We build crop-care equipment and sell it to spraying contractors through farm-machinery dealers. They ask for a multirotor crop-spraying drone that a small crew can carry to fields where a tractor can't go.

1. Payload: 92 litres of liquid, 100 kg at most.
2. Full-load hover: 0.12 h (about 7 minutes) on our stock batteries. These are 68.4 V, 25 Ah, 11 kg and 290 x 127 x 272 mm. One person must change them without tools.
3. If one rotor stops at full load, it must still land under control.
4. Span ready to fly: 5 m at most, blades included. Folded, it must stand on a trailer bed 2 m wide. One person folds it without tools.
5. Mass with batteries, without liquid: 120 kg at most, so that four people can lift it.
6. Spray rate: at least 20 l/min. The pilot must be able to change droplet size in flight without changing the rate.
7. Filler opening: no higher than 1.1 m above the ground.
8. It must take a full-load touchdown at 1 m/s without damage.
9. It works at 0 to 40 °C in rain, dust and spray drift, and is hosed down daily. A leaking liquid line must not wet the central electronics.
10. A dealer must be able to replace the tank or a damaged arm with hand tools.
11. Volume: 100 a year. Cost of parts and assembly: 15,000 euros at most without batteries. Tooling: 60,000 euros at most.

The designer's answer:

**What the rotors must lift**

1. I budget 93 kg with two batteries. With 100 kg of payload that is 193 kg, so eight rotors hover at 193 x 9.81 / 8 = 237 N each.
2. A 1.4 m propeller sweeps 1.54 m². Ideal power is 237^1.5 / √(2 x 1.2 x 1.54) = 1.9 kW, or about 2.5 kW at 75% efficiency. Eight take 20 kW at the shafts and about 25 kW from the batteries. Two packs hold 2 x 68.4 x 25 = 3.4 kWh; 0.12 h uses 3.0 kWh.
3. The failed rotor sets the structure. As the worst case I take the opposite rotor as stopped too, for balance. Both turn the same way, so the two left in that direction must match the other four in yaw. Each then carries a quarter of the weight, 474 N. Arms, folds and hubs are sized for that. At the 107 kg that the pieces now add up to, it is 508 N, and the stresses given for arms, folds and plates rise by 7%.

**Eight large propellers inside 5 m**

4. Four coaxial pairs would need fewer arms, but the lower propellers work in the upper ones' wash. With the same propellers, power rises by up to 1.4 times and hover falls to about 5 minutes.
5. Eight propellers side by side on one level need a motor radius of 700 / sin 22.5° = 1829 mm, a span of 5.06 m. I therefore alternate upright and inverted motors at 1500 mm radius. Neighbouring discs overlap by about 250 mm, on planes 256 mm apart at the hubs. The span is 4.41 m.
6. Upper propellers turn one way and lower ones the other. The spray lances hang under the four upright motors, where no propeller is in the way.

**Arms that thrust holds shut**

7. Folding sideways fails: the folds are only 478 mm apart and the outer arms over 870 mm long, so each arm would lie across its neighbour's joint. The arms fold down through 87°.
8. The fold pin lies 26 mm under the tube's axis, so thrust presses the faces above it together. The moment is 474 x 0.875 = 415 N m. Even with the pressure centred on the tube's axis, the pin carries 415 / 0.026 = 16 kN, or 102 MPa in double shear at 10 mm. It is hardened 420 stainless.
9. A sprung hook carries the arm's weight on the ground, and a ball-lock pin bars it. An eccentric catch pin takes up machining error.
10. The tubes are carbon, 50 mm with a 2 mm wall. At the root's mouth, 1110 mm from the motor, they see 526 N m / 3480 mm³ = 151 MPa. Aluminium of the same size would add about 3.5 kg.
11. Each root stands between two plates on two 12 mm sleeves. The 597 N m there becomes 9.6 kN in each plate, about 200 MPa under the sleeve ends. Carbon plates would be lighter but need bonded inserts for every thread. The cost aim decides for 7075, cut by laser and tapped.

**Rotor drive**

12. Hover needs 2.5 kW / 194 rad/s = 13 N m at 1850 rpm. The outrunner gives 17 N m rated and 30 N m peak. The failed-rotor case doubles thrust, so it needs 26 N m at 1850 x √2 = 2600 rpm. No reducer is needed.
13. Two 6003 bearings carry the shaft. On upright motors, thrust presses the lower outer ring against its shoulder. On inverted motors it pushes away, and the bond holds: 474 N / (π x 35 x 10) = 0.4 MPa on one ring, where retaining compounds bear 5 MPa or more.
14. Blades fold on 14 mm sleeves between a 7075 hub and a 5 mm plate, a closed frame that stops them rocking.

**Ninety-two litres under the body**

15. A blow mould costs too much for 100 tanks a year, and welded sheet leaves long seams. The tank is rotationally moulded HDPE. A well through its middle ties roof to floor and breaks the slosh.
16. It lies in two aluminium cradles on rubber buffers of 140 N/mm. The full tank, about 108 kg, sinks 1060 / 280 = 3.8 mm per g on these, and about 3 mm more as the braces and bearers bend: 7 mm in all. Four stays slide in blind bosses and steady its top; for these I allow 0.5 g sideways.
17. The legs are 32 x 3 mm tube with rubber feet. Bonded liners double them where welding softens the metal.

**Spray and electronics kept apart**

18. Pressure nozzles tie droplet size to flow. Four spinning discs separate the two. Two 12 l/min pumps feed them.
19. Manifold and flow meter hang under the lower plate, and the hoses enter the arms outside the body. The electronics bay is closed with sealant and bungs, breathes and drains through two plugs, and holds no hose.
20. The batteries stand in open cages bolted to the legs. On top of the body they would have to be lifted over the arms.
21. Hover draws 25,000 / 68.4 = 366 A. Two copper rings share it among the arms by bolted lugs; each arm has 10 mm² leads for 46 A. The loom is loosely twisted in the outer tube, so it gives as the arm folds.

**Making**

- Laser-cut sheet: body plates, panels, lid, brackets, cages, hub plates, copper rings.
- Sawn extrusions: arm roots, tube clamps, cradles. Each starts from one constant section; the roots' outer ends are then turned to a cone.
- Milled 7075: forks, tongues, latches, hubs.
- Turned: shafts, pins, sleeves, bells, tank fittings.
- Injection moulded, with draft and even walls: pod shells, lance brackets, nozzle housings, hood.
- Bought: frameless motors, controllers, blades, carbon tubes, bearings, pumps, disc motors, avionics, batteries.

**Assembly and service**

1. Weld and coat the landing frame; fit cages, liners and feet.
2. Build the body on its lower plate, stub by stub; add panels and upper plate, and clamp it on the hoops.
3. Slide the tank in low from the front, raise it onto its stays, and fit the two posts under it. It leaves the same way.
4. Build the arms with their pods, pin them on, and draw in the looms.
5. Fit lances, hoses, lid, propellers and, last, batteries.

For an arm, undo its lugs and plugs through the hatch, and its hose if it has one. Draw out bung and loom, open the latch, and pull clip and fold pin.

**Check against the brief**

1. Payload: met by volume, 92 litres with about 10 litres of air. Met by mass: with 100 kg on board, even at 107 kg, hover takes 13 x 207 / 193 = 14 N m of the 17 N m rated.
2. Hover: 7.2 minutes on the mass budget. The pieces add up to nearer 107 kg, which gives about 6.5 minutes: missed until 7 kg comes out of arms, body, frame and tank and the propellers grow to 1.6 m, which gives 7.2 x (193 / 200)^1.5 x 1.6 / 1.4 = 7.8 minutes, less what their wider overlap costs. That loss, and whether the longer blades fold clear of legs and neighbouring arms, must still be checked. Battery change without tools: met, with one strap and one plug each.
3. Failed rotor: to be tested. With the opposite rotor stopped too, the two loaded motors would need 26 N m, or 28 N m at 107 kg. That is within their 30 N m peak but leaves little torque for steering. The autopilot must therefore be set to keep the opposite rotor turning: with 14.6% of the weight on it, 17.7% on each of the four nearest the failed one and 7.3% on each of the other two, 28 x 17.7 / 25 = 20 N m is enough. That is still above the 17 N m rating, so the landing must be quick. Propellers of 1.6 m, at 100 kg, raise the 28 N m to 28 x 200 / 207 x 1.6 / 1.4 = 31 N m, beyond the peak, and the 20 N m to 22 N m.
4. Span 4.41 m, or 4.61 m with 1.6 m propellers, folded about 1.8 m, against 5 m and 2 m: met. Folding without tools: met, as each arm's ball-lock pin, hook and strap are worked by hand. The folded pods hang only 15 mm above the floor, so it needs a hard pad or a trailer bed.
5. Mass: met at 93 kg budgeted and at 107 kg estimated, of 120 kg allowed; to be weighed.
6. Rate: 24 l/min by pump rating; losses in hoses and valves to be tested. Droplet size: to be tested.
7. Filler: met, 0.92 m at the cap, under the 1.1 m asked.
8. Touchdown: to be tested. I estimate 3.5 g and 80 to 95 MPa beside the welds, against 110 MPa allowed. A 50 mm drop is about the limit. That is for four feet together; landing on one or two first must still be worked out.
9. Weather and chemicals: to be tested. No hose enters the bay, but a jet from a burst one must be tried, beneath the bay on its vent plugs and grommets, and inside an arm on the bung. For 0 to 40 °C, the heat in the closed bay and the packs' capacity in the cold have to be worked out.
10. Service: met for the tank and the folding arm. A damaged inner stub also needs only hand tools, but the upper plate must first be cut from its sealant and lifted, and for four of the eight the body must also come off the hoops.
11. Not costed: before release, parts and assembly must be priced against 15,000 euros, and tooling against 60,000. Aluminium plates, extrusions and laser parts serve the aim. The hood's mould, for 100 pieces a year, is the weakest tooling case.

The radio disarms the motors, and the battery plugs isolate the machine. As the plugs lie between the propellers, the pilot's radio also has a guarded stop button, which stays down once pressed and is pressed before anyone reaches for a plug. A core of its own leads from the receiver past the autopilot to a gate on the hub board. From power-up, the gate lets no command through to the eight motors until the receiver reports the button released; if the link drops in flight, it stays as it was. Without the link the button does nothing, so the hub board reports the gate's state by telemetry, and after a landing no one goes to the plugs until the pilot's radio shows it shut. Button and gate are to be tested.

One hazard remains: the arms have no fuses of their own. Each arm needs a fuse at the copper ring that carries the failed-rotor current but blows before the leads burn; its size, and room for it between ring and arm root, have to be worked out.

The model below has neither the arm fuses nor the lighter parts and 1.6 m propellers yet. The fuses hold up its release, and so do the hover time and the missing costing.

design.py (build123d, millimetres) builds the pieces and their assembly, and ends with product, the parts list, where each made piece names the folder of its shop programs. Its other words: bodies: what moves as one, the first standing still; joins: how the copies of a body hold; joints: a tree, each at 0 in the pose drawn; stops: copies that meet at the end of a range; springs: their two ends; cables: drawn only; order: each copy with the way it comes from, and how far; show: about six seconds of the product at work; carries: the load of its use; yearly: how many are made in a year; spec: the ratings, loads, sizes and flows of such a product; drives: what moves each axis; tools: tool points with their payload; balances: it walks, flies, swims or balances. Part 1 of 5:

FILE: design.py
"""Eight-rotor crop-spraying drone, 92 litres: four upright and four inverted motors on folding arms."""

import functools
import math

from build123d import *


# Layout
ARMS = range(8)
UPRIGHT = [k for k in ARMS if k % 2 == 0]
ARM_FIRST, ARM_STEP, ARM_Z, DIHEDRAL = -22.5, 45, 1002, 2.5
FOLD_R, ARM_REACH = 625, 877  # centre to fold, fold to motor
LEAD_IN = 0.8  # at bores and spigots that are joined
EDGE_BREAK = 0.3  # on the cut edges of sheet pieces that are too large to tumble
WALL_BLEND = 1.5  # in the inside corners of moulded walls
PROP_TURN = [20, 54, 136, 110, 76, 112, 82, 130]  # from each arm, seen from above

# Landing frame
LEG_D, LEG_WALL, LEG_LEAN, LEG_BEND = 32, 3, 11.5, 120
FOOT_X, HOOP_Y, HOOP_Z = 510, 235, 940
FOOT_HIGH = 24  # the rubber under the tube's end is shorter than it is wide, so that it can't fold under
FOOT_SCREW_S, FOOT_PILOT = FOOT_HIGH + 14, 3.3  # a screw through each leg keeps its foot in
BRACE_D, BRACE_WALL, SIDE_WALL, BRACE_Z = 30, 5, 2, 370
LINER_D, LINER_BORE, LINER_L = 25.7, 20, 140  # a liner doubles each leg where the braces' welds soften it
BEARER_X, BEARER_W, BEARER_H, BEARER_WALL, BEARER_ACCESS = 178, 30, 30, 2.5, 15
POST_Y, POST_W, POST_H, POST_WALL = -40, 50, 50, 5
BUFFER_D, BUFFER_H, BUFFER_STUD, BUFFER_TAP = 50, 40, 15, 13
CRADLE_L, CRADLE_T, CRADLE_IN, CRADLE_RIB, CRADLE_LIP, CRADLE_HOLE = 208, 4, 50, 16, 28, 42  # a cradle on each buffer leads the tank's weight in at its flank
RADIO_S, RADIO_TURN, RADIO_OFF, RADIO_BAND, RADIO_L = 230, -115, 45, 14, 120  # a dipole stands off each of two opposite legs, in free air under tank and packs
HOOP_CLAMP_X, HOOP_CLAMP_W, HOOP_CLAMP_L, HOOP_CLAMP_H, HOOP_BOLT_Y = 200, 56, 30, 28, 21
CLAMP_GAP = 1  # between the halves of a tube clamp
CRUSH_D, CRUSH_BORE, CRUSH_HOLE = 9, 6.2, 9.1  # a sleeve round each M6 bolt that passes through a tube
VENT_D, NOTCH_TRIM = 4, 9  # a vent for the welds; the notches' thin ears are cut back

# Cages and packs: x outward from the legs' plane, z up along the legs
SHEET, SHEET_R = 2, 2
CAGE_S, CAGE_L, CAGE_W, CAGE_H, BACK_L = 542, 308, 143, 170, 530
CAGE_WINDOW, END_WINDOW, FLOOR_WINDOW, BACK_WINDOW = (180, 86), (62, 108), (220, 70), (260, 100)
END_WINDOW_AT, CAGE_BOLT_S, BACK_RIM = 60, (30, 140), 6
PACK_L, PACK_W, PACK_H, PACK_LID_L, PACK_LID_H = 290, 127, 272, 210, 34
PACK_PLUG, PACK_PLUG_NOSE = (44, 84, 48), (32, 70, 28)  # two 14 mm contacts with barrels for 50 mm2
STRAP_W, STRAP_T, STRAP_Y, STRAP_DROP = 25, 1.5, 70, 14
PAD_T, PAD_L, PAD_H, PAD_ROWS = 5, 100, 20, (18, 150)  # soft guides that leave the pack 2 a side, and give as much again
GRIP_W, GRIP_H, GRIP_DEEP, GRIP_Z = 90, 30, 24, 205  # a hand hold in each end of a pack

# Tank: for each face its bearing, its lean from upright, and a point on it
TANK_TOP, TANK_FLOOR, TANK_WALL, TANK_ROUND = 865, 479, 4, 25
TANK_FACES = {"front": (-90, 1, (0, -430, 840)), "cheek": (-35, 1, (310, -160, 840)), "side": (0, 1, (310, 0, 840)),
              "flank": (0, 23, (308, 0, 700)), "chin": (-90, 74, (0, -425, 560)), "jaw": (-35, 55, (116, -425, 560)),
              "hip": (26, 1, (310, 40, 840)), "back": (90, 1, (0, 340, 840)), "heel": (90, 62, (0, 340, 620))}
WELL_W, WELL_L, WELL_R, WELL_Y, WELL_DRAFT = 210, 225, 50, -125, 1.5  # a well through the tank ties roof to floor, breaks the slosh and centres the load
NECK_Y, NECK_D, NECK_H, NECK_PITCH, CAP_D, CAP_H, CAP_SKIRT, CAP_WALL = -332, 130, 42, 8, 150, 38, 28, 5
NECK_BORE, NECK_SPIGOT, NECK_FLANGE, NECK_FLANGE_T, RELIEF_W, RELIEF_DEEP = 108, 120, 142, 5, 12, 5
CAP_THREAD, CAP_SEAL_T, CAP_SEAL_SET, CAP_SEAL_GRIP = (4, CAP_SKIRT), 4, 2.8, 0.5  # three turns of thread under the cap's face; its sponge seal, free and squeezed
BREATHERS, BREATHER_D, BREATHER_R, UMBRELLA_D, UMBRELLA_X = 6, 4, 8, 26, 16  # one valve lets in air for 24 l/min, and one lets it out
CAP_GRIP_COUNT, CAP_GRIP_D, CAP_GRIP_DEEP = 16, 16, 4
BEAD_L, BEAD_W, BEAD_DEEP, BEADS = 260, 56, 8, [(-205, -30, 90), (205, -30, 90), (0, 140, 0)]
STAY_D, STAY_TAP, STAY_IN, STAY_SPOTS = 12, 14, 45, [(x, y) for x in (-152, 152) for y in (-260, 260)]  # the full tank sinks 7 for each g
BOSS_D, BOSS_T, BOSS_HUB, BOSS_H, BOSS_SUNK, BOSS_BORE = 38, 4, 24, 32, 26, 12.5  # the stays slide in the bosses, and only steady the tank
INSERTS, INSERT_L, INSERT_TAP, INSERT_ROUND, INSERT_FLANGE = {6: 10, 10: 16}, 16, 12, 4, 4  # inserts, set hot into blind bosses of the wall: thread and outside
FULL_R, FULL_SLOT, FULL_PIVOT, FULL_FORK, FULL_TOP, FULL_BED, FULL_END, FULL_RANGE = 8, 6.4, (1.5, -30), -36, 5.5, -3, -80, 20  # the full switch's float is hinged over a reed contact
GUARD_D, GUARD_L, GUARD_OFF = 8, 130, 11  # a conduit leads a pump's cable down the tank's nose
OUTLET_X, PORT_SPREAD, ELBOW_Z, MAIN_D = 164, 62, 14.5, 12  # a port before and behind each buffer
TANK_PORT_HOLE, TANK_PORT_D, TANK_PORT_H, TANK_PORT_THREAD, TANK_PORT_PITCH = 28, 40, 10, 20, 1.5
BRACKET_W, BRACKET_H, BRACKET_D, BRACKET_T, BRACKET_PITCH, PUMP_DROP, PUMP_OUT, PUMP_PITCH = 92, 118, 104, 3, 40, 62, 60, 50
BRACKET_HOLE, TANK_WASHER_D, TANK_WASHER_T, EAR_SLOT = 8, 18, 1.6, (8, 6.6)  # wide holes under large washers, and slots in the sensors' ears, take up the 1.5 by which the tank's inserts stray
PUMP_UP = -246  # along the tank's faces from their points

# Centre body
LOWER_T, UPPER_T, BODY_H, BODY_R, BODY_CORNER = 4, 3, 60, 280, 66
LOWER_Z, UPPER_Z = ARM_Z - BODY_H / 2, ARM_Z + BODY_H / 2  # the plates' inner faces
PANEL_R, PANEL_T, PANEL_L, TAB_L, TAB_AT, TAB_H, TAB_PLAY, SEALANT = 264, 3, 151, 20, 45, 2.5, 0.4, 0.1
EARS = (440, 548)  # of the lower plate, over the hoops
FITTING_D, FITTING_L, LEAD_HOLE = 12, 12, 34  # M12 x 1 panel fittings; grommet for the pack leads
HATCH_R, LID_R, LID_T, LID_SCREW_R, LID_SCREW_COUNT = 165, 185, 3, 179, 12  # board, fuses and sockets are reached through the hatch
SEAL_R, SEAL_CORD, SEAL_GROOVE_W, SEAL_GROOVE_DEEP = 171, 2, 2.6, 1.5  # O-ring 340 x 2
HOOD_W, HOOD_L, HOOD_H, HOOD_WALL, HOOD_PLINTH, HOOD_FLANGE, HOOD_FLANGE_T = 118, 260, 110, 2.5, 16, 12, 3
HOOD_SCREWS = [(x, y) for x in (-67, 67) for y in (-120, -40, 40, 120)] + [(x, y) for x in (-30, 30) for y in (-138, 138)]
HOOD_HOLE = 3.8  # takes up the moulding's scatter over its length
GASKET_T, GASKET_SET, HOOD_STOP_D = 3, 2, 6.5  # closed-cell sponge, free and squeezed by 60 N a screw; a stop under each screw
WIRE_SLOT, WIRE_SLOT_Y, SLOT_COLLAR, ANTENNA_Y = (56, 20), 66, 6, 104
HOSE_HOLE_R, HOSE_HOLE, HOSE_D = 310, 12, 8  # the hoses enter the arms outside the body; the holes also drain them
SERVICE_HOLE, SERVICE_AT, VENT_SPOTS = 34, [(0, -200), (0, 200)], [(-225, 0), (225, 0)]
CARRIER_T, CARRIER_R, BUS_T, BUS_W, PLUS_R, MINUS_R = 10, (96, 150), 3, 18, 137, 113
BUS_SCREW_TURNS, BUS_PILOT, BUS_PILOT_DEEP, CARRIER_SINK = [ARM_FIRST + ARM_STEP * (k + 1.75) for k in range(0, 8, 2)], 2.3, 8, 6
CLINCH_HOLE, CLINCH_POCKET, CLINCH_POCKET_DEEP = 8.7, 12, 7  # M6 clinch nuts under the rings; no hole goes through the carrier under them
LEAD_TURNS, SUPPLY_TURNS, POWER_TURN = (180, 0), (45, 135), 315  # packs, flight supplies and power module
LUG_OFFSET, LUG_RISE = {PLUS_R: -4, MINUS_R: 4}, 20  # degrees round the rings, and up from them
LUGS = {"arm": (12, 2, 9, 18), "pack": (18, 3, 17, 26), "tap": (11, 1, 6, 14), "fuse": (11, 1, 10, 22)}  # palm's width and thickness, barrel's diameter and length
BOARD_L, BOARD_W, BOARD_T, BOARD_LIFT, BOARD_HOLES = 140, 104, 1.6, 8, [(x, y) for x in (-64, 64) for y in (-46, 46)]
CLIP_SPOT, CLIP_LIFT, CLIP_OFF, PILOT_LEAD_D = (-44, 70), 40, 8, 5  # a clip takes the pull of the autopilot's lead off its latched plug
MANIFOLD_L, MANIFOLD_W, MANIFOLD_H, MANIFOLD_PORTS, MANIFOLD_X, MANIFOLD_SCREW_Y = 70, 44, 24, (-18, 18), -80, 14
METER_L, METER_W, METER_X, METER_SCREW, SOCKET_L = 60, 56, 30, (20, 18), 18
PORT_STUD, PORT_TAP = 10, 11.5  # M10 x 1 hose fittings, each with an O-ring under its shoulder

# Arms
TUBE_D, TUBE_WALL = 50, 2  # carbon tube, ground outside, bought cut to length and drilled
BAND_AT, BAND_W, BAND_T = -190, 50, 3  # from the motor: a strap wound on the tube, which ties the folded blades to it
ROOT_R, ROOT_L, ROOT_SQUARE, ROOT_TIP, ROOT_CORNER, ROOT_BORE, ROOT_BOLTS = 200, 190, 80, 55, 3, 50.3, (218, 262)
ROOT_RUN_OUT, ROOT_CORNERS_D, ROOT_RAW_BORE = 20, 84, 48
ROOT_CRUSH_D, ROOT_CRUSH_HOLE, ROOT_PILOT, ROOT_PILOT_HOLE, ROOT_TAP, ROOT_WASHER_T = 12, 12.1, 2.5, 12.2, 16, 3  # the sleeves are dowels in both plates
LANES = {"plus": (6, -9, -5), "minus": (6, 9, -5), "signal": (3.5, -8, 3), "disc": (4.5, -7, 9), "hose": (HOSE_D, 9, 4)}  # in an arm: diameter, y and z
ROOT_SPREAD, BUNG_T, BUNG_GRIP, BUNG_SLIT = 1.4, 10, 0.5, 0.4  # the leads spread round the root's sleeves; a bung closes each arm toward the body
HEAD_L, HEAD_W, HEAD_LOW, HEAD_TOP, HEAD_SHOULDER, HEAD_RIDGE = 25, 60, -43, 48, 14, 28
SLEEVE_END, SLEEVE_W, SLEEVE_ROUND, SOCKET_D, CROSS_AT, PASSAGE_D = 85, 58, 22, 50.3, 65, 32
PIN_W, PIN_D, BUSH_D, BUSH_L, LUG_R, LUG_BLEND, RECESS, FORK_GAP, TONGUE_W = -26, 10, 12, 30, 11, 8.5, 11.5, 34, 33.6
FOLD_RANGE = 87  # until the hanging arms come to the legs
SLACK_FROM, SLACK_L, SLACK_TURNS, SLACK_R = 80, 620, 3, 15  # the loom is twisted on the bench, and gives as the arm folds
PIN_FIT, PIN_HEAD, PIN_HEAD_H, PIN_ROUND, PIN_GROOVE_AT, PIN_TAIL = 9.97, 14, 2.5, 0.9, 60.4, 3.2
CLIP_GROOVE, CLIP_T = 8, 1  # DIN 6799 size 8
LATCH_AT, CATCH_AT, LATCH_W, LATCH_PIN, LATCH_T, LATCH_SLOT, LATCH_FLOOR = -17, 16, 40, 6, 12, 12.4, 30
LATCH_TAIL, LATCH_UNDER, LATCH_TOP, LATCH_BORE, LATCH_RANGE = -100, 46, 53, 6.1, 14
PRESS = 0.03  # on dowel pins and bush
HOOK_LEAN, HOOK_TAKE_UP = 6, 1.5  # the hook is a self-locking wedge, which its spring drives home as it wears
CATCH_D, CATCH_THROW, CATCH_BORE, CATCH_FIT, CATCH_STEM, CATCH_HOLE = 7, 0.6, 9, 8.92, 5, 5.1  # the catch pin is an eccentric: turned and locked, it sets the hook by 0.6 either way
CATCH_ENDS, CATCH_SEAT_Y, CATCH_SEAT_D, CATCH_SLOT = (-19, 22), 14, 14, 1.5
SAFETY_AT, SAFETY_D, SAFETY_L, SAFETY_HEAD_Y, SAFETY_HOLE, SAFETY_SLACK = -8.5, 5, 45, 21, 5.1, 5.6  # a ball-lock pin bars the latch
SPRING_AT, SPRING_D, SPRING_WIRE, SPRING_FREE, SPRING_SEAT, SPRING_LOW, SPRING_HIGH = -42, 8, 1, 26, 8.5, 27.5, 49

# Pod: z along the motor from the tube's axis, x outward
CLAMP_L, CLAMP_W, CLAMP_H, CLAMP_X, CLAMP_Y, CLAMP_SINK, CLAMP_TAP, TUBE_PAST = 56, 76, 30, 19, 31.5, 6, 14, 30
DOWEL_D, DOWEL_L, ESC_X, DECK_W = 5, 8, -115, 88
ESC_SCREWS = [(-106, -14), (-106, 14)]
SADDLE_X, SADDLE_T, SADDLE_SCREW_Y, SADDLE_BAND, SADDLE_EAR = -132, 8, 33, 4, 10.5  # the controller is bolted to the tube through a saddle, so that it can't swing on the deck
ESC_L, ESC_W, ESC_H, FIN_COUNT, FIN_PITCH, FIN_T, FIN_H, FIN_SLOT = 62, 84, 18, 11, 5, 1.6, 18, 56  # the controller's fins stand in the propeller's wash
SUPPLY_SPOT, SUPPLY_PLUG, SUPPLY_PLUG_NOSE = (-103, -33.5), (34, 16, 24), (29, 13, 14)  # two 7 mm contacts with barrels for 10 mm2, under the controller
SIGNAL_SPOT, SIGNAL_PLUG, SIGNAL_PLUG_NOSE = (-97, 32), (20, 12, 16), (16, 8, 8)
PHASE_Z, PHASE_PITCH, PHASE_PLUG, PHASE_PLUG_NOSE = 38.5, 12, (12, 40, 20), (10, 36, 14)  # three 7 mm contacts in a row
DISC_SOCKET_SPOT, DISC_SOCKET_HOLE, DISC_SOCKET_L, DISC_NUT_T, DISC_PLUG_L = (48, 31), 12.2, 12, 3, 36  # the disc motor plugs into an M12 socket in the bowl
POD_R, POD_SEAM, POD_WALL, POD_TOP, POD_FLOOR = 87.5, 30, 2.5, 48, -32.5
NOSE_END, NOSE_W, NOSE_ROUND, HUMP_TOP, HUMP_DRAFT, NOSE_DRAFT = -157, 100, 22, 69, 4, 6
NOSE_BLEND, BOWL_EDGE, HUMP_EDGE = 3, 8, 13  # radii: where the nose meets the bowl, round the floor, and round the hump's top
COVER_SCREW_R, DECK_T, HOSE_X, DRAIN_D = 79.5, 2, 59, 10
BASE_Z, BASE_D, BASE_T, PILOT_D, TOWER_D, TOWER_TOP = 32, 86, 10, 44, 52, 90
BEARING_BORE, BEARING_D, BEARING_SEAT, BEARING_W, BEARING_RING, BEARING_Z = 17, 35, 35.02, 10, 22.8, (46, 80)  # 6003-2RS C3 in H7 seats
BEARING_FLOAT = 0.3  # the upper outer ring stands off its shoulder, and is bonded where the clamped shaft sets it
STATOR_D, STATOR_H, STATOR_Z, STATOR_SEAT, TEETH, MAGNETS = 130, 20, 60, 46, 24, 28
BELL_D, YOKE_T, YOKE_Z, YOKE_TOP, BELL_UNDER, BELL_WEB, BELL_TOP, BELL_BOSS = 142, 2.5, 52, 88, 96, 101.5, 104, 60
BELL_VENTS, BELL_VENT_D, BELL_VENT_R, SHAFT_FIT, SHAFT_HEAD, SHAFT_HEAD_H, COLLAR_D, WASHER_T = 8, 25, 48, 18, 24, 3, 22, 3
RIM_VENTS, RIM_VENT_D, RIM_VENT_Z = 12, 6, 92
SHAFT_TAP, SPACER_BORE, WASHER_BORE, HUB_BORE = 16, 17.5, 6.6, 24.1
JOURNAL_D, SHAFT_SEAT_D, SHAFT_END = 17.005, 18.05, 46.5  # the journal is k5; the shaft ends short, so that its screw clamps rings and spacers
HUB_T, HUB_W, HUB_D, HUB_SCREW_R, HUB_SINK, PIVOT_R, PIVOT_D, HUB_PLATE_T = 16, 38, 56, 20.5, 8, 43, 14, 5
PIVOT_FIT, PIVOT_BORE, PIVOT_SINK, PLATE_SINK, BLADE_PLAY = 13.97, 8.5, 3, 1.5, 0.1  # the plate is bolted down on two sleeves, so that a blade can't rock
DISC_SPRING_D, DISC_SPRING_H, DISC_SPRING_SEAT = 28, 1.2, 28.5  # DIN 2093 C 28 as fitted, 1.8 high when free; it only sets the friction
BLADE_ROOT_T, BLADE_WASHER_T, BLADE_RANGE = 12, 2, [-132, 151]  # a blade folds until it meets the hub or the other blade
BLADE_Z = BELL_TOP + HUB_T + BLADE_PLAY + BLADE_WASHER_T + BLADE_ROOT_T / 2
# from the pivot: chord, pitch, thickness, leading edge ahead and up
BLADE_ROWS = [(12, 27, 0, 10, 13, 0), (36, 36, 3, 10, 17, 1), (66, 66, 13, 10, 21, 4), (106, 102, 17, 10, 25, 7), (170, 104, 15.5, 9, 26, 8),
              (280, 88, 12, 7, 24, 8), (400, 72, 10, 5.5, 20, 9), (520, 56, 8, 4, 15, 10), (610, 40, 7, 3, 8, 11), (657, 16, 6, 1.6, -4, 11)]

# Lance
CONE_L, CONE_W, CONE_X, CONE_END, LANCE_PIVOT, LANCE_EAR, LANCE_TONGUE = 135, 80, -17.5, -88, -110, 15, 12
CONE_WALL, CONE_EAR, KNUCKLE_FLAT, KNUCKLE_SLOT, LANCE_BOLT_HOLE = 3, 4, 12, 12.1, 5.3  # the lance folds sideways on a friction pivot, whose axis its hose crosses
FLANGE_D, FLANGE_T, FLANGE_SCREWS, CONE_DRAIN, CONE_DRAIN_D = 32, 5, [(0, -10.5), (0, 10.5)], (8, 9), 3
SPIGOT_D, SPIGOT_BORE, SPIGOT_L = 24.7, 16, 25
LANCE_D, LANCE_WALL, LANCE_TOP, LANCE_END = 28, 1.5, -135, -252
TIE_Z, TIE_W, TIE_T = -200, 9, 2  # a tie holds hose and lead to the lance
NOZZLE_D, NOZZLE_TOP, NOZZLE_END, NOZZLE_BASE_T, NOZZLE_SCREW_Y, SPIN_SCREW_Y = 58, -230, -321, 20, 23, 12.5
NOZZLE_WALL, NOZZLE_BLEND = 3, 2  # the housing's wall, and the radius in its inside corners
LEAD_SLOT_TURN, LEAD_SLOT_W, LEAD_SLOT_H = 40, 5, 15  # the disc motor's lead lies in a slot that is open to the housing's rim
PORT_X, PORT_END, PLUG_TAP, FEED_X, FEED_D, CHANNEL_Z, CHANNEL_D = 39, 58, 12, 10, 6, 5, 4.2
DISC_D, DISC_T, DISC_BORE, DISC_Z, DISC_GROOVES, GROOVE_W, GROOVE_FROM = 62, 5, 5.1, -353, 18, 2, 19.2
CUP_D, CUP_H, CUP_BORE, CUP_FLOOR, CUP_LIP, CUP_LIP_T, JET_D = 36, 11, 30, 3, 27, 1.5, 1.5  # a cup spreads the liquid to a ring, and one jet feeds each channel


def sin(a):
    return math.sin(math.radians(a))


def cos(a):
    return math.cos(math.radians(a))


def tan(a):
    return math.tan(math.radians(a))


def polar(r, angle):
    return r * cos(angle), r * sin(angle)


def about_pin(x, z, angle):
    """A point of the fold's side view, turned upward about the fold pin."""
    return x * cos(angle) - (z - PIN_W) * sin(angle), PIN_W + x * sin(angle) + (z - PIN_W) * cos(angle)


def outline(points, plane=Plane.XZ):
    with BuildSketch(plane) as sketch:
        Polygon(*points, align=None)
    return sketch.sketch


def level_face(part, z):
    """The largest level face at this height."""
    return part.faces().filter_by(Plane.XY).filter_by_position(Axis.Z, z - 0.01, z + 0.01).sort_by(SortBy.AREA)[-1]


def blind_thread(size, depth):
    """A tapped hole down from z = 0, with its core hole below the thread."""
    with BuildPart() as part:
        Cylinder(size / 2, depth, align=DOWN)
        Cylinder(CORE_DRILL[size] / 2, depth + CORE_PAST, align=DOWN)
    return part.part


def lead_in(d):
    """The chamfer of a bore that rises from z = 0."""
    with BuildPart() as part:
        Cone(d / 2 + LEAD_IN, d / 2, LEAD_IN, align=UP)
    return part.part


CORE_DRILL, CORE_PAST = {4: 3.3, 5: 4.2, 6: 5}, 2
UP = (Align.CENTER, Align.CENTER, Align.MIN)
DOWN = (Align.CENTER, Align.CENTER, Align.MAX)
ALONG_X, ALONG_Y, FLIP = (0, 90, 0), (90, 0, 0), Rot(180, 0, 0)
CUT = Mode.SUBTRACT
BRACE_X, BRACE_S = FOOT_X - BRACE_Z * tan(LEG_LEAN), BRACE_Z / cos(LEG_LEAN)
CORNER_X = FOOT_X - HOOP_Z * tan(LEG_LEAN)
BEND_TANGENT = LEG_BEND * tan((90 - LEG_LEAN) / 2)
LEG_STRAIGHT = HOOP_Z / cos(LEG_LEAN) - BEND_TANGENT
CATCH = about_pin(CATCH_AT, LATCH_W, DIHEDRAL)
CATCH_W, OUTLET_Y, DRAIN_Y = LATCH_W - CATCH_THROW, POST_Y - PORT_SPREAD, POST_Y + PORT_SPREAD
LANCE_TURN = Rot(0, 0, -90)  # of the lance's pivot, from across the arm to along it
STAY_L = LOWER_Z - LOWER_T - TANK_TOP - BOSS_H + STAY_IN
BACK_X = -LEG_D / 2  # the back plate lies on the inner side of the legs
CAGE_HALF = (CAGE_W - SHEET) / 2  # from the pack's middle to back plate and outer wall


# ---------------------------------------------------------------- landing frame

def make_leg_hoop():
    def on_leg(s, side):
        return side * (FOOT_X - s * sin(LEG_LEAN)), s * cos(LEG_LEAN)
    with BuildPart() as part:
        with BuildLine(Plane.XZ) as path:
            FilletPolyline(on_leg(FOOT_HIGH, -1), (-CORNER_X, HOOP_Z), (CORNER_X, HOOP_Z), on_leg(FOOT_HIGH, 1), radius=LEG_BEND)
        x, z = on_leg(FOOT_HIGH, -1)
        with BuildSketch(Plane((x, 0, z), x_dir=(0, 1, 0), z_dir=(sin(LEG_LEAN), 0, cos(LEG_LEAN)))):
            Circle(LEG_D / 2)
            Circle(LEG_D / 2 - LEG_WALL, mode=CUT)
        sweep(path=path.line)
        for side in (-1, 1):
            for s in CAGE_BOLT_S:
                x, z = on_leg(CAGE_S + s, side)
                with Locations((x, 0, z)):
                    Cylinder(CRUSH_HOLE / 2, LEG_D + 4, rotation=(0, 90 - side * LEG_LEAN, 0), mode=CUT)
            x, z = on_leg(FOOT_SCREW_S, side)
            with Locations((x, 0, z)):
                Cylinder(FOOT_PILOT / 2, LEG_D, rotation=ALONG_Y, align=UP, mode=CUT)
    return part.part


def brace(half, lean, wall):
    """A tube along x, notched at both ends to the legs, with a vent underneath."""
    with BuildPart() as part:
        Cylinder(BRACE_D / 2, 2 * (half - NOTCH_TRIM), rotation=ALONG_X)
        Cylinder(BRACE_D / 2 - wall, 2 * half, rotation=ALONG_X, mode=CUT)
        for side in (-1, 1):
            with Locations((side * half, 0, 0)):
                Cylinder(LEG_D / 2, 3 * BRACE_D, rotation=(0, -side * lean, 0), mode=CUT)
        Cylinder(VENT_D / 2, BRACE_D, align=DOWN, mode=CUT)
    return part.part


def make_long_brace():
    return brace(BRACE_X, LEG_LEAN, BRACE_WALL)


def make_side_brace():
    """Its inner ears are coped to the long braces as well."""
    with BuildPart() as part:
        add(brace(HOOP_Y, 0, SIDE_WALL))
        with Locations((-HOOP_Y, 0, 0), (HOOP_Y, 0, 0)):
            Cylinder(BRACE_D / 2, BRACE_D, rotation=(LEG_LEAN - 90, 0, 0), align=UP, mode=CUT)
    return part.part


def make_bearer():
    with BuildPart() as part:
        with BuildSketch(Plane.YZ):
            RectangleRounded(BEARER_W, BEARER_H, BEARER_WALL + 1)
            RectangleRounded(BEARER_W - 2 * BEARER_WALL, BEARER_H - 2 * BEARER_WALL, 1, mode=CUT)
        extrude(amount=HOOP_Y - NOTCH_TRIM, both=True)
        with Locations((-HOOP_Y, 0, 0), (HOOP_Y, 0, 0)):
            Cylinder(BRACE_D / 2, 2 * BEARER_W, rotation=ALONG_Y, mode=CUT)
        with Locations((POST_Y, 0, 0)):
            Cylinder(4.5, BEARER_H, align=UP, mode=CUT)
            Cylinder(BEARER_ACCESS / 2, BEARER_H, align=DOWN, mode=CUT)
    return part.part


def make_tank_post():
    with BuildPart() as part:
        with BuildSketch(Plane.YZ):
            RectangleRounded(POST_W, POST_H, 6)
            RectangleRounded(POST_W - 2 * POST_WALL, POST_H - 2 * POST_WALL, 6 - POST_WALL, mode=CUT)
        extrude(amount=POST_W / 2, both=True)
        Cylinder(5.25, POST_H, align=UP, mode=CUT)
        Cylinder(4.5, POST_H, align=DOWN, mode=CUT)
    return part.part


def make_leg_liner():
    with BuildPart() as part:
        Cylinder(LINER_D / 2, LINER_L)
        chamfer(part.edges().filter_by(GeomType.CIRCLE), LEAD_IN)
        Cylinder(LINER_BORE / 2, LINER_L, mode=CUT)
    return part.part


def cradle_profile():
    """A web on the buffer, a rib under its inner edge, and a lip that follows the tank's flank; x runs outward from the buffer."""
    _, lean, (x, _, z) = TANK_FACES["flank"]
    inner = Vector(x - (z - TANK_FLOOR) * tan(lean) - BEARER_X, CRADLE_T)
    outer = Vector(inner.X + CRADLE_T * tan((90 - lean) / 2), 0)
    tip, rib = inner + CRADLE_LIP * Vector(sin(lean), cos(lean)), Vector(CRADLE_T - CRADLE_IN, 0)
    with BuildSketch(Plane.XZ) as sketch:
        Polygon((-CRADLE_IN, CRADLE_T), (-CRADLE_IN, -CRADLE_RIB), (rib.X, -CRADLE_RIB), rib, outer, tip + CRADLE_T * Vector(cos(lean), -sin(lean)), tip, inner, align=None)
        for corner, radius in ((inner, TANK_ROUND), (outer, TANK_ROUND + CRADLE_T), (rib, 3), (tip, 2), ((-CRADLE_IN, CRADLE_T, 0), 2)):
            fillet(sketch.vertices().sort_by_distance(corner)[0], radius)
    return sketch.sketch


CRADLE_HOLES = [([(0, 0)], 10.5), ([(OUTLET_X - BEARER_X, side * PORT_SPREAD) for side in (-1, 1)], CRADLE_HOLE)]


def make_tank_cradle():
    with BuildPart() as part:
        extrude(cradle_profile(), amount=CRADLE_L / 2, both=True)
        for spots, d in CRADLE_HOLES:
            with Locations(*spots):
                Cylinder(d / 2, CRADLE_T, align=UP, mode=CUT)
    return part.part


def make_leg_sleeve():
    return ring(CRUSH_BORE, CRUSH_D, LEG_D)


def clamp_profile(width, high, bore):
    """Half a tube clamp, above the tube's axis."""
    with BuildSketch(Plane.YZ) as sketch:
        with Locations((0, (high + CLAMP_GAP / 2) / 2)):
            RectangleRounded(width, high - CLAMP_GAP / 2, 1)
        Circle(bore / 2, mode=CUT)
    return sketch.sketch


def make_hoop_clamp():
    with BuildPart() as part:
        extrude(clamp_profile(HOOP_CLAMP_W, HOOP_CLAMP_H, LEG_D), amount=HOOP_CLAMP_L / 2, both=True)
        with Locations((0, -HOOP_BOLT_Y, 0), (0, HOOP_BOLT_Y, 0)):
            Cylinder(3.3, HOOP_CLAMP_H, align=UP, mode=CUT)
    return part.part


def make_back_plate():
    with BuildPart() as part:
        with BuildSketch():
            with Locations((0, CAGE_H / 2)):
                RectangleRounded(BACK_L, CAGE_H + 2 * BACK_RIM, 6)
                RectangleRounded(*BACK_WINDOW, 10, mode=CUT)
            with Locations(*[(x, s) for x in (-HOOP_Y, HOOP_Y) for s in CAGE_BOLT_S]):
                SlotOverall(10, 6.6, mode=CUT)  # slots take up the welded frame's scatter
            with Locations((STRAP_Y, CAGE_H - STRAP_DROP)):
                SlotOverall(STRAP_W + 7, 5, mode=CUT)
        extrude(amount=BRACKET_T)
    return part.part


def make_cage():
    """The outer wall lies on z = 0, y runs up it; both ends and the floor are folded up from it."""
    bend = SHEET + SHEET_R
    with BuildPart() as part:
        with BuildSketch(Plane.XZ.offset(-bend - 1)):
            with Locations((0, CAGE_W)):
                RectangleRounded(CAGE_L, 2 * CAGE_W, bend)
                RectangleRounded(CAGE_L - 2 * SHEET, 2 * CAGE_W - 2 * SHEET, SHEET_R, mode=CUT)
        extrude(amount=-(CAGE_H - bend - 1))
        with BuildSketch(Plane.YZ):
            with Locations((CAGE_H, CAGE_W)):
                RectangleRounded(2 * CAGE_H, 2 * CAGE_W, bend)
                RectangleRounded(2 * CAGE_H - 2 * SHEET, 2 * CAGE_W - 2 * SHEET, SHEET_R, mode=CUT)
            Rectangle(2 * CAGE_H, 2 * CAGE_W, mode=Mode.INTERSECT)
        extrude(amount=CAGE_L / 2 - bend - 1, both=True)
        split(bisect_by=Plane.XY.offset(CAGE_W), keep=Keep.BOTTOM)
        with BuildSketch():
            with Locations((0, CAGE_H / 2)):
                RectangleRounded(*CAGE_WINDOW, 5)
            with Locations((STRAP_Y, CAGE_H - STRAP_DROP)):
                SlotOverall(STRAP_W + 7, 5)
        extrude(amount=SHEET, mode=CUT)
        with BuildSketch(Plane.YZ):
            with Locations((CAGE_H / 2, END_WINDOW_AT)):
                RectangleRounded(END_WINDOW[1], END_WINDOW[0], 5)
        extrude(amount=CAGE_L, both=True, mode=CUT)
        with BuildSketch(Plane.XZ):
            with Locations((0, CAGE_W / 2)):
                RectangleRounded(*FLOOR_WINDOW, 5)
        extrude(amount=-SHEET, mode=CUT)
    return part.part


# ---------------------------------------------------------------- tank

def tank_wall(name, across=0, up=0, side=1):
    """A place on a face of the tank: z points out of it, y up along it."""
    bearing, lean, (x, y, z) = TANK_FACES[name]
    bearing = bearing if side > 0 else 180 - bearing
    face = Plane((side * x, y, z), x_dir=(-sin(bearing), cos(bearing), 0), z_dir=(cos(bearing) * cos(lean), sin(bearing) * cos(lean), -sin(lean)))
    return face.location * Pos(across, up, 0)


PUMP_PLACES = [tank_wall("front", 62, PUMP_UP), tank_wall("cheek", -255, PUMP_UP)]
CAMERA_PLACE, GUARD_PLACE = tank_wall("front", -32, -208), tank_wall("front", 33, -92)
UNDER_TANK = Pos(0, 0, TANK_FLOOR) * Rot(0, 180, 0)
RADAR_PLACE = UNDER_TANK * Pos(0, 45, 0)  # it looks down between the braces
CAMERA_EARS, RADAR_EARS = [Pos(0, 22, 0), Pos(0, -22, 0)], [Pos(-44, 0, 0), Pos(44, 0, 0)]
FULL_PLACE, EMPTY_PLACE = tank_wall("front", 82, -20), UNDER_TANK * Pos(OUTLET_X, DRAIN_Y, 0)
DRAIN_PLACE = UNDER_TANK * Pos(-OUTLET_X, DRAIN_Y, 0)
OUTLET_PLACES = [UNDER_TANK * Pos(x, OUTLET_Y, 0) for x in (OUTLET_X, -OUTLET_X)]
STAY_PLACES = [Pos(x, y, TANK_TOP) for x, y in STAY_SPOTS]
BRACKET_SCREWS = [(x, y) for x in (-BRACKET_PITCH / 2, BRACKET_PITCH / 2) for y in (0, BRACKET_PITCH)]
BREATHER_SPOTS = [polar(BREATHER_R, 360 * k / BREATHERS) for k in range(BREATHERS)]
BRACKET_INSERTS = [p * Pos(x, y, 0) for p in PUMP_PLACES for x, y in BRACKET_SCREWS]
EAR_INSERTS = [*[CAMERA_PLACE * e for e in CAMERA_EARS], GUARD_PLACE, *[RADAR_PLACE * e for e in RADAR_EARS]]
WALL_INSERTS = BRACKET_INSERTS + EAR_INSERTS
POST_Z = BRACE_Z + BEARER_H / 2
SEAT_PLACES = [UNDER_TANK * Pos(x, POST_Y, 0) for x in (BEARER_X, -BEARER_X)]  # the buffers' studs only locate the tank in its cradles
TANK_INSERTS = [(WALL_INSERTS, 6), (SEAT_PLACES, 10)]
TANK_PORTS = [*OUTLET_PLACES, FULL_PLACE, EMPTY_PLACE, DRAIN_PLACE]
NECK_PLACE = Pos(0, NECK_Y, TANK_TOP)
TANK_HOLES = [([NECK_PLACE], NECK_SPIGOT), (TANK_PORTS, TANK_PORT_HOLE), (STAY_PLACES, BOSS_HUB)]


@functools.cache
def tank_body(inset):
    """The tank's closed outer form, or with inset the room inside it."""
    with BuildPart() as core:
        with Locations((0, 0, TANK_FLOOR + TANK_ROUND)):
            Box(1000, 1000, TANK_TOP - TANK_FLOOR - 2 * TANK_ROUND, align=UP)
        for name, (bearing, _, _) in TANK_FACES.items():
            for side in (1,) if abs(bearing) == 90 else (1, -1):
                split(bisect_by=Plane(tank_wall(name, side=side)).offset(-TANK_ROUND), keep=Keep.BOTTOM)
        with BuildSketch(Plane.XY.offset(TANK_TOP - TANK_ROUND)), Locations((0, WELL_Y)):
            RectangleRounded(WELL_W + 2 * TANK_ROUND, WELL_L + 2 * TANK_ROUND, WELL_R + TANK_ROUND)
        extrude(amount=TANK_FLOOR - TANK_TOP, taper=-WELL_DRAFT, mode=CUT)
        offset(amount=TANK_ROUND - inset, kind=Kind.ARC)
    with BuildPart() as part:
        add(core.part)
        with BuildSketch(Plane.XY.offset(TANK_TOP - inset)), Locations(*[Location((x, y), turn) for x, y, turn in BEADS]):  # beads stiffen the top
            SlotOverall(BEAD_L + inset / 2, BEAD_W + inset / 2)
        extrude(amount=-BEAD_DEEP, taper=65, mode=CUT)
    return part.part


def insert_room(size, skin):
    """The room of an insert with a conical flange, behind the wall at z = 0, or with skin the plastic that closes over it."""
    r, end, flange = INSERTS[size] / 2 + skin, -INSERT_L - skin, INSERT_FLANGE + skin * tan(22.5)
    with BuildPart() as part:
        with BuildSketch(Plane.XZ) as half:
            Polygon((0, 0), (0, end), (r, end), (r, -flange), (r + flange, 0), align=None)
            fillet(half.vertices().sort_by_distance((r, end, 0))[0], INSERT_ROUND + skin)
        revolve(axis=Axis.Z)
    return part.part


def make_tank():
    with BuildPart() as liquid:
        add(tank_body(TANK_WALL))
        for places, size in TANK_INSERTS:
            with Locations(*places):
                add(insert_room(size, TANK_WALL), mode=CUT)
    with BuildPart() as part:
        add(tank_body(0))
        add(liquid.part, mode=CUT)
        for places, size in TANK_INSERTS:
            with Locations(*places):
                add(insert_room(size, 0), mode=CUT)
        for places, d in TANK_HOLES:
            with Locations(*places):
                Cylinder(d / 2, 3 * TANK_WALL, mode=CUT)
    return part.part


def make_tank_port():
    """Spin-welded into the wall, flush with its inside; tapped M20 x 1.5."""
    bore, spigot = TANK_PORT_THREAD / 2, TANK_PORT_HOLE / 2
    with BuildPart() as part:
        revolve(outline([(bore, -TANK_WALL), (spigot, -TANK_WALL), (spigot, 0), (TANK_PORT_D / 2, 0), (TANK_PORT_D / 2, TANK_PORT_H), (bore, TANK_PORT_H)]), Axis.Z)
    return part.part


def make_filler_neck():
    """Spin-welded into the tank's top, which lies at z = 0; a coarse thread of 130 x 8 outside, and a narrow rim for the seal."""
    r, bore, spigot, relief = NECK_D / 2, NECK_BORE / 2, NECK_SPIGOT / 2, NECK_D / 2 - RELIEF_DEEP
    with BuildPart() as part:
        revolve(outline([(bore, -TANK_WALL), (spigot, -TANK_WALL), (spigot, 0), (NECK_FLANGE / 2, 0), (NECK_FLANGE / 2, NECK_FLANGE_T), (relief, NECK_FLANGE_T), (relief, NECK_FLANGE_T + RELIEF_W),
                         (r, NECK_FLANGE_T + RELIEF_W), (r, NECK_H - 3), (relief - 1, NECK_H), (bore, NECK_H)]), Axis.Z)
    return part.part


def make_cap_seal():
    return ring(NECK_BORE - 4, NECK_D + 2 + CAP_SEAL_GRIP, CAP_SEAL_T)


def make_stay_boss():  # a blind socket, sunk through the tank's top and spin-welded by its flange
    r, floor = BOSS_BORE / 2, BOSS_T - BOSS_SUNK
    with BuildPart() as part:
        revolve(outline([(0, -BOSS_SUNK), *boss_spigot(), (BOSS_D / 2, 0), *boss_profile()[::-1], (r + LEAD_IN, BOSS_H), (r, BOSS_H - LEAD_IN), (r, floor), (0, floor)]), Axis.Z)
    return part.part


def boss_spigot():
    return [(BOSS_HUB / 2 - LEAD_IN, -BOSS_SUNK), (BOSS_HUB / 2, LEAD_IN - BOSS_SUNK), (BOSS_HUB / 2, 0)]


def boss_profile():
    return [(BOSS_HUB / 2, BOSS_H), (BOSS_HUB / 2, BOSS_T + 3), (BOSS_HUB / 2 + 3, BOSS_T), (BOSS_D / 2, BOSS_T)]


def make_tank_stay():
    """It hangs from the lower plate at z = 0."""
    r = STAY_D / 2
    with BuildPart() as part:
        revolve(outline([(0, -STAY_L), (r - 2, -STAY_L), (r, 2 - STAY_L), (r, 0), (0, 0)]), Axis.Z)
        add(blind_thread(6, STAY_TAP), mode=CUT)
    return part.part


def make_pump_bracket():
    """Its back lies on z = 0, y runs up it; the shelf stands out along z."""
    with BuildPart() as part:
        with BuildSketch(Plane.YZ):
            with Locations((BRACKET_H - PUMP_DROP, BRACKET_D)):
                RectangleRounded(2 * BRACKET_H, 2 * BRACKET_D, 2 * BRACKET_T + 1)
                RectangleRounded(2 * (BRACKET_H - BRACKET_T), 2 * (BRACKET_D - BRACKET_T), BRACKET_T + 1, mode=CUT)
            with Locations((-PUMP_DROP, 0)):
                Rectangle(BRACKET_H, BRACKET_D, align=Align.MIN, mode=Mode.INTERSECT)
        extrude(amount=BRACKET_W / 2, both=True)
        with Locations(*BRACKET_SCREWS):
            Cylinder(BRACKET_HOLE / 2, 2 * BRACKET_T, mode=CUT)
        with Locations((-PUMP_PITCH / 2, -PUMP_DROP, PUMP_OUT), (PUMP_PITCH / 2, -PUMP_DROP, PUMP_OUT)):
            Cylinder(2.75, 2 * BRACKET_T, rotation=ALONG_Y, mode=CUT)
    return part.part


def make_manifold():
    """One gallery along x with an M12 x 1 inlet, and four M10 x 1 ports."""
    with BuildPart() as part:
        Box(MANIFOLD_L, MANIFOLD_W, MANIFOLD_H)
        with Locations((MANIFOLD_L / 2, 0, 0)):
            Cylinder(5.5, MANIFOLD_L - 8, rotation=ALONG_X, align=DOWN, mode=CUT)
            Cylinder(FITTING_D / 2, FITTING_L + 1.5, rotation=ALONG_X, align=DOWN, mode=CUT)
        with Locations(*[(x, 0, 0) for x in MANIFOLD_PORTS]):
            Cylinder(4.5, MANIFOLD_W, rotation=ALONG_Y, mode=CUT)
        with Locations(*[(x, side * MANIFOLD_W / 2, 0) for x in MANIFOLD_PORTS for side in (-1, 1)]):
            Cylinder(5, 2 * PORT_TAP, rotation=ALONG_Y, mode=CUT)
        with Locations(*[(0, side * MANIFOLD_SCREW_Y, 0) for side in (-1, 1)]):
            Cylinder(2.25, MANIFOLD_H, mode=CUT)
    return part.part


# ---------------------------------------------------------------- centre body

HOOP_BOLTS = [(x, y + dy) for x in (-HOOP_CLAMP_X, HOOP_CLAMP_X) for y in (-HOOP_Y, HOOP_Y) for dy in (-HOOP_BOLT_Y, HOOP_BOLT_Y)]
ROOT_BOLT_SPOTS = [polar(r, ARM_FIRST + ARM_STEP * k) for k in range(8) for r in ROOT_BOLTS]
LID_SCREWS = [polar(LID_SCREW_R, 360 * (k + 0.5) / LID_SCREW_COUNT) for k in range(LID_SCREW_COUNT)]
CARRIER_SCREWS = [polar(sum(CARRIER_R) / 2 + 2, a) for a in (90, 270)]
MANIFOLD_SCREWS = [(x, side * y) for x, y in ((MANIFOLD_X, MANIFOLD_SCREW_Y), (METER_X + METER_SCREW[0], METER_SCREW[1])) for side in (-1, 1)]
ARM_TURNS = [ARM_FIRST + ARM_STEP * k for k in range(8)]
TERMINAL_TURNS = [*ARM_TURNS, *LEAD_TURNS, *SUPPLY_TURNS, POWER_TURN]
TERMINALS = {r: [polar(r, turn + aside) for turn in TERMINAL_TURNS] for r, aside in LUG_OFFSET.items()}


def body_outline(lower):
    """An octagon with a flat at each arm and holes for the roots' sleeves; the lower plate has ears, and slots for the panels' tabs."""
    with BuildSketch() as sketch:
        Polygon(*[(Rot(0, 0, turn) * Pos(BODY_R, side * BODY_CORNER / 2)).position for turn in ARM_TURNS for side in (-1, 1)], align=None)
        if lower:
            RectangleRounded(*EARS, 14)
            with PolarLocations(PANEL_R - PANEL_T / 2, 8), Locations((0, -TAB_AT), (0, TAB_AT)):
                Rectangle(PANEL_T + TAB_PLAY, TAB_L + TAB_PLAY, mode=CUT)
        with Locations(*ROOT_BOLT_SPOTS):
            Circle(ROOT_PILOT_HOLE / 2, mode=CUT)
    return sketch.sketch


LOWER_HOLES = [(HOOP_BOLTS, 6.6), (STAY_SPOTS, 6.6), (SERVICE_AT, SERVICE_HOLE)]
LOWER_TAPS = [(BOARD_HOLES + [CLIP_SPOT], 3), (CARRIER_SCREWS + MANIFOLD_SCREWS, 4), (VENT_SPOTS, FITTING_D)]


def make_lower_plate():
    with BuildPart() as part:
        extrude(body_outline(True), amount=LOWER_T)
        for spots, d in LOWER_HOLES + LOWER_TAPS:
            with Locations(*spots):
                Cylinder(d / 2, LOWER_T, align=UP, mode=CUT)
    return part.part


def make_upper_plate():
    with BuildPart() as part:
        extrude(body_outline(False), amount=UPPER_T)
        Cylinder(HATCH_R, UPPER_T, align=UP, mode=CUT)
        with Locations(*LID_SCREWS):
            Cylinder(1.5, UPPER_T, align=UP, mode=CUT)
    return part.part


def lid_outline():
    with BuildSketch() as sketch:
        Circle(LID_R)
        with Locations((0, -WIRE_SLOT_Y), (0, WIRE_SLOT_Y)):
            SlotOverall(*WIRE_SLOT, mode=CUT)
        for spots, d in ((LID_SCREWS, 3.4), (HOOD_SCREWS, 3), ([(0, -ANTENNA_Y), (0, ANTENNA_Y)], 6.6)):
            with Locations(*spots):
                Circle(d / 2, mode=CUT)
    return sketch.sketch


def make_hatch_lid():  # carries autopilot, antennas and hood
    with BuildPart() as part:
        extrude(lid_outline(), amount=LID_T)
        add(ring(2 * SEAL_R - SEAL_GROOVE_W, 2 * SEAL_R + SEAL_GROOVE_W, SEAL_GROOVE_DEEP), mode=CUT)
    return part.part

def panel(hole):
    """It stands on two tabs; a bead of sealant closes it to both plates and to the roots."""
    with BuildPart() as part:
        with BuildSketch():
            with Locations((0, -SEALANT / 2)):
                Rectangle(PANEL_L, BODY_H - SEALANT)
            with Locations((-TAB_AT, -BODY_H / 2), (TAB_AT, -BODY_H / 2)):
                Rectangle(TAB_L, 2 * TAB_H)
            Circle(hole / 2, mode=CUT)
        extrude(amount=PANEL_T)
    return part.part


def make_side_panel():
    return panel(FITTING_D + 0.4)


def make_lead_panel():
    return panel(LEAD_HOLE)


def hood_rim():
    with BuildSketch() as sketch:
        RectangleRounded(HOOD_W + 2 * HOOD_FLANGE + 4, HOOD_L + 2 * HOOD_FLANGE + 4, 14)
    return sketch.sketch


def hood_body(inset):
    """The hood's closed outer form, or with inset the room inside it."""
    with BuildPart() as part:
        with BuildSketch():
            RectangleRounded(HOOD_W - 2 * inset, HOOD_L - 2 * inset, 11 - inset)
        extrude(amount=HOOD_H - inset, taper=1)
        fillet(part.faces().sort_by(Axis.Z)[-1].edges(), 6 - inset)
        with BuildSketch():
            RectangleRounded(HOOD_W + 4 - 2 * inset, HOOD_L + 4 - 2 * inset, 13 - inset)
        extrude(amount=HOOD_PLINTH - inset, taper=1)
        if inset:
            fillet(level_face(part, HOOD_PLINTH - inset).outer_wire().edges(), WALL_BLEND)
        else:
            extrude(hood_rim(), amount=HOOD_FLANGE_T)
            fillet([edge for z in (HOOD_FLANGE_T, HOOD_PLINTH) for edge in level_face(part, z).inner_wires()[0].edges()], WALL_BLEND)
    return part.part


def make_hood():
    with BuildPart() as part:
        add(hood_body(0))
        add(hood_body(HOOD_WALL), mode=CUT)
        with Locations(*HOOD_SCREWS):
            Cylinder(HOOD_STOP_D / 2, GASKET_SET, align=DOWN)
            Cylinder(HOOD_HOLE / 2, 2 * HOOD_FLANGE_T, mode=CUT)
    return part.part


def make_hood_gasket():
    with BuildPart() as part:
        with BuildSketch():
            add(hood_rim())
            RectangleRounded(HOOD_W + 4 - 2 * HOOD_WALL, HOOD_L + 4 - 2 * HOOD_WALL, 13 - HOOD_WALL, mode=CUT)
            with Locations(*HOOD_SCREWS):
                Circle(HOOD_STOP_D / 2 + 0.3, mode=CUT)
        extrude(amount=GASKET_T)
    return part.part


def carrier_outline():
    with BuildSketch() as sketch:
        Circle(CARRIER_R[1])
        Circle(CARRIER_R[0], mode=CUT)
    return sketch.sketch


def make_bus_carrier():
    with BuildPart() as part:
        extrude(carrier_outline(), amount=CARRIER_T)
        with Locations((0, 0, CARRIER_T)):
            with Locations(*[polar(r, a) for r in TERMINALS for a in BUS_SCREW_TURNS]):
                Hole(BUS_PILOT / 2, BUS_PILOT_DEEP)
            with Locations(*TERMINALS[PLUS_R], *TERMINALS[MINUS_R]):
                Hole(CLINCH_POCKET / 2, CLINCH_POCKET_DEEP)
            with Locations(*CARRIER_SCREWS):
                CounterBoreHole(2.25, 4, CARRIER_SINK)
    return part.part


def bus_ring(r):  # 54 mm2 of copper, fed at two places; insulated by an epoxy coat, but for the lugs' tinned pads
    with BuildPart() as part:
        with BuildSketch():
            Circle(r + BUS_W / 2)
            Circle(r - BUS_W / 2, mode=CUT)
            with Locations(*TERMINALS[r]):
                Circle(CLINCH_HOLE / 2, mode=CUT)
            with Locations(*[polar(r, a) for a in BUS_SCREW_TURNS]):
                Circle(1.7, mode=CUT)
        extrude(amount=BUS_T)
    return part.part


def make_plus_ring():
    return bus_ring(PLUS_R)


def make_minus_ring():
    return bus_ring(MINUS_R)


def make_hub_board():
    with BuildPart() as part:
        with BuildSketch():
            Rectangle(BOARD_L, BOARD_W)
            with Locations(*BOARD_HOLES):
                Circle(1.6, mode=CUT)
        extrude(amount=BOARD_T)
    return part.part


# ---------------------------------------------------------------- arm and fold

ROOT_CONE = [(ROOT_L, ROOT_TIP / 2), (ROOT_SQUARE + ROOT_RUN_OUT, BODY_H / 2 - 0.2), (ROOT_SQUARE, ROOT_CORNERS_D / 2)]


def make_arm_root():
    """A square profile, bored to the tube and turned to a cone at its outer end; x = 0 is its inner end."""
    with BuildPart() as part:
        with BuildSketch(Plane.YZ):
            RectangleRounded(BODY_H, BODY_H, ROOT_CORNER)
        extrude(amount=ROOT_L)
        revolve(outline([(0, ROOT_BORE / 2), (ROOT_L - LEAD_IN, ROOT_BORE / 2), (ROOT_L, ROOT_BORE / 2 + LEAD_IN), *ROOT_CONE, (0, ROOT_CORNERS_D / 2)], Plane.XY),
                Axis.X, mode=Mode.INTERSECT)
        with Locations(*[(r - ROOT_R, 0, 0) for r in ROOT_BOLTS]):
            Cylinder(ROOT_CRUSH_HOLE / 2, BODY_H, mode=CUT)
        with Locations((HOSE_HOLE_R - ROOT_R, 0, 0)):
            Cylinder(HOSE_HOLE / 2, BODY_H, align=DOWN, mode=CUT)
    return part.part


def make_root_sleeve():
    """Its ends stand in the plates, and each is tapped M6."""
    r, end = ROOT_CRUSH_D / 2, BODY_H / 2 + ROOT_PILOT
    with BuildPart() as part:
        Cylinder(r, 2 * end)
        chamfer(part.edges().filter_by(GeomType.CIRCLE), 0.5)
        with Locations(Pos(0, 0, end), Pos(0, 0, -end) * FLIP):
            add(blind_thread(6, ROOT_TAP), mode=CUT)
    return part.part


def bung(*lanes):
    """It is slit to each hole and goes round the finished loom; the tube squeezes the slits shut."""
    with BuildPart() as part:
        Cylinder(TUBE_D / 2 - TUBE_WALL + BUNG_GRIP, BUNG_T, align=UP)
        for d, y, z in [LANES[name] for name in lanes]:
            with Locations((ROOT_SPREAD * y, z)):
                Cylinder(d / 2, BUNG_T, align=UP, mode=CUT)
                Box(TUBE_D / 2, BUNG_SLIT, BUNG_T, rotation=(0, 0, math.degrees(math.atan2(z, ROOT_SPREAD * y))), align=(Align.MIN, Align.CENTER, Align.MIN), mode=CUT)
    return part.part


def make_tube_bung():
    return bung("plus", "minus", "signal")


def make_lance_bung():
    return bung("plus", "minus", "signal", "disc")


def make_cross_sleeve():
    return ring(CRUSH_BORE, CRUSH_D, SLEEVE_W)


def arm_tube(start, end):
    with BuildPart() as part:
        with BuildSketch(Plane.YZ.offset(start)):
            Circle(TUBE_D / 2)
            Circle(TUBE_D / 2 - TUBE_WALL, mode=CUT)
        extrude(amount=end - start)
    return part.part


def make_inner_tube():
    """x counts from the aircraft's centre."""
    with BuildPart() as part:
        add(arm_tube(ROOT_R, FOLD_R - HEAD_L))
        with Locations(*[(r, 0, 0) for r in ROOT_BOLTS]):
            Cylinder(ROOT_CRUSH_HOLE / 2, TUBE_D + 2, mode=CUT)
        with Locations((FOLD_R - CROSS_AT, 0, 0)):
            Cylinder(CRUSH_HOLE / 2, TUBE_D + 2, mode=CUT)
        with Locations((HOSE_HOLE_R, 0, 0)):
            Cylinder(HOSE_HOLE / 2, TUBE_D, align=DOWN, mode=CUT)
    return part.part


def make_outer_tube():
    """x counts from the fold; the motor sits on the +z side."""
    with BuildPart() as part:
        add(arm_tube(HEAD_L, ARM_REACH + TUBE_PAST))
        with Locations((CROSS_AT, 0, 0)):
            Cylinder(CRUSH_HOLE / 2, TUBE_D + 2, mode=CUT)
        with Locations((ARM_REACH, 0, 0)):
            Cylinder(DOWEL_D / 2 + 0.1, TUBE_D, align=DOWN, mode=CUT)
    return part.part


def fold_front():
    """The head of fork and tongue, seen along the arm."""
    with BuildSketch() as sketch:
        half = [(HEAD_W / 2, HEAD_LOW), (HEAD_W / 2, HEAD_SHOULDER), (HEAD_RIDGE / 2, HEAD_TOP)]
        Polygon(*half, *[(-y, z) for y, z in half[::-1]], align=None)
        fillet(sketch.vertices().group_by(Axis.Y)[0], 5)
        fillet(sketch.vertices().filter_by(lambda v: abs(v.Y - HEAD_SHOULDER) < 0.01), 20)
    return sketch.sketch


def fork_side():
    """The fork seen along its pin, without its heel. Its stop face leans by the dihedral."""
    low, top = about_pin(0, PIN_W + LUG_R, DIHEDRAL), about_pin(0, HEAD_TOP + 2, DIHEDRAL)
    with BuildSketch() as sketch:
        Polygon((-HEAD_L, PIN_W - LUG_R), (0, PIN_W - LUG_R), (0, PIN_W), low, top, (-HEAD_L, top[1]), align=None)
        with Locations((0, PIN_W)):
            Circle(LUG_R)
        fillet(sketch.vertices().sort_by_distance((*low, 0))[0], LUG_BLEND)
    return sketch.sketch


def tongue_side():
    """The tongue seen along its pin. Its underside meets the fork's heel at the end of the fold."""
    heel = [about_pin(-RECESS, PIN_W - drop, FOLD_RANGE - DIHEDRAL) for drop in (4, HEAD_L + 2)]
    with BuildSketch() as sketch:
        Polygon((0, PIN_W), (0, PIN_W - LUG_R), *heel, (heel[1][0], HEAD_TOP + 2), (0, HEAD_TOP + 2), align=None)
        with Locations((0, PIN_W)):
            Circle(LUG_R)
        fillet(sketch.vertices().sort_by_distance((0, PIN_W + LUG_R, 0))[0], LUG_BLEND)
    return sketch.sketch


def fold_half(way, side_view, pin_d):
    """Head, sleeve and holes that fork (way -1) and tongue (way 1) have in common."""
    with BuildPart() as part:
        extrude(Plane.YZ.offset(way * HEAD_L) * fold_front(), amount=HEAD_L + LUG_R + 1, dir=(-way, 0, 0))
        extrude(Plane.XZ * side_view, amount=HEAD_W, both=True, mode=Mode.INTERSECT)
        with BuildSketch(Plane.YZ.offset(way * HEAD_L)):
            RectangleRounded(SLEEVE_W, SLEEVE_W, SLEEVE_ROUND)
        extrude(amount=way * (SLEEVE_END - HEAD_L))
        revolve(outline([(-way * 20, 0), (-way * 20, PASSAGE_D / 2), (way * HEAD_L, PASSAGE_D / 2), (way * HEAD_L, SOCKET_D / 2), (way * (SLEEVE_END - 1), SOCKET_D / 2),
                         (way * SLEEVE_END, SOCKET_D / 2 + 1), (way * SLEEVE_END, 0)], Plane.XY), Axis.X, mode=CUT)
        with Locations((0, 0, LATCH_FLOOR)):
            Box(2 * HEAD_L + 2, LATCH_SLOT, HEAD_TOP, align=UP, mode=CUT)
        with Locations((0, 0, PIN_W)):
            Cylinder(pin_d / 2, HEAD_W, rotation=ALONG_Y, mode=CUT)
        with Locations((way * CROSS_AT, 0, 0)):
            Cylinder(CRUSH_HOLE / 2, SLEEVE_W, mode=CUT)
    return part.part


def fork_recess():
    with BuildSketch() as sketch:
        with Locations((0, -HEAD_W / 2)):
            SlotCenterToCenter(HEAD_W, FORK_GAP, rotation=90)
    return sketch.sketch


def tongue_recess():
    with BuildSketch() as sketch:
        with Locations(*[(side * (TONGUE_W + HEAD_W) / 2, -HEAD_W / 2 - 2) for side in (-1, 1)]):
            RectangleRounded(HEAD_W, HEAD_W, 6.5)
    return sketch.sketch


def make_fold_fork():
    with BuildPart() as part:
        add(fold_half(-1, fork_side(), PIN_D))
        with BuildSketch(Plane.YZ.offset(-HEAD_L)):
            add(fold_front())
            with Locations((0, PIN_W - LUG_R)):
                Rectangle(2 * HEAD_W, HEAD_W, align=(Align.CENTER, Align.MAX), mode=Mode.INTERSECT)
        extrude(amount=HEAD_L - RECESS)  # the heel
        extrude(Plane.YZ.offset(-RECESS) * fork_recess(), amount=HEAD_L, mode=CUT)
        with Locations(Pos(0, -HEAD_W / 2, PIN_W) * Rot(-90, 0, 0)):
            add(lead_in(PIN_D), mode=CUT)
        with Locations((SPRING_AT, 0, SPRING_LOW)):
            Cylinder(SPRING_SEAT / 2, 5, align=UP, mode=CUT)
        for x, d in ((LATCH_AT, LATCH_PIN - PRESS), (SAFETY_AT, SAFETY_HOLE)):
            with Locations((x, 0, LATCH_W)):
                Cylinder(d / 2, HEAD_W, rotation=ALONG_Y, mode=CUT)
    return part.part
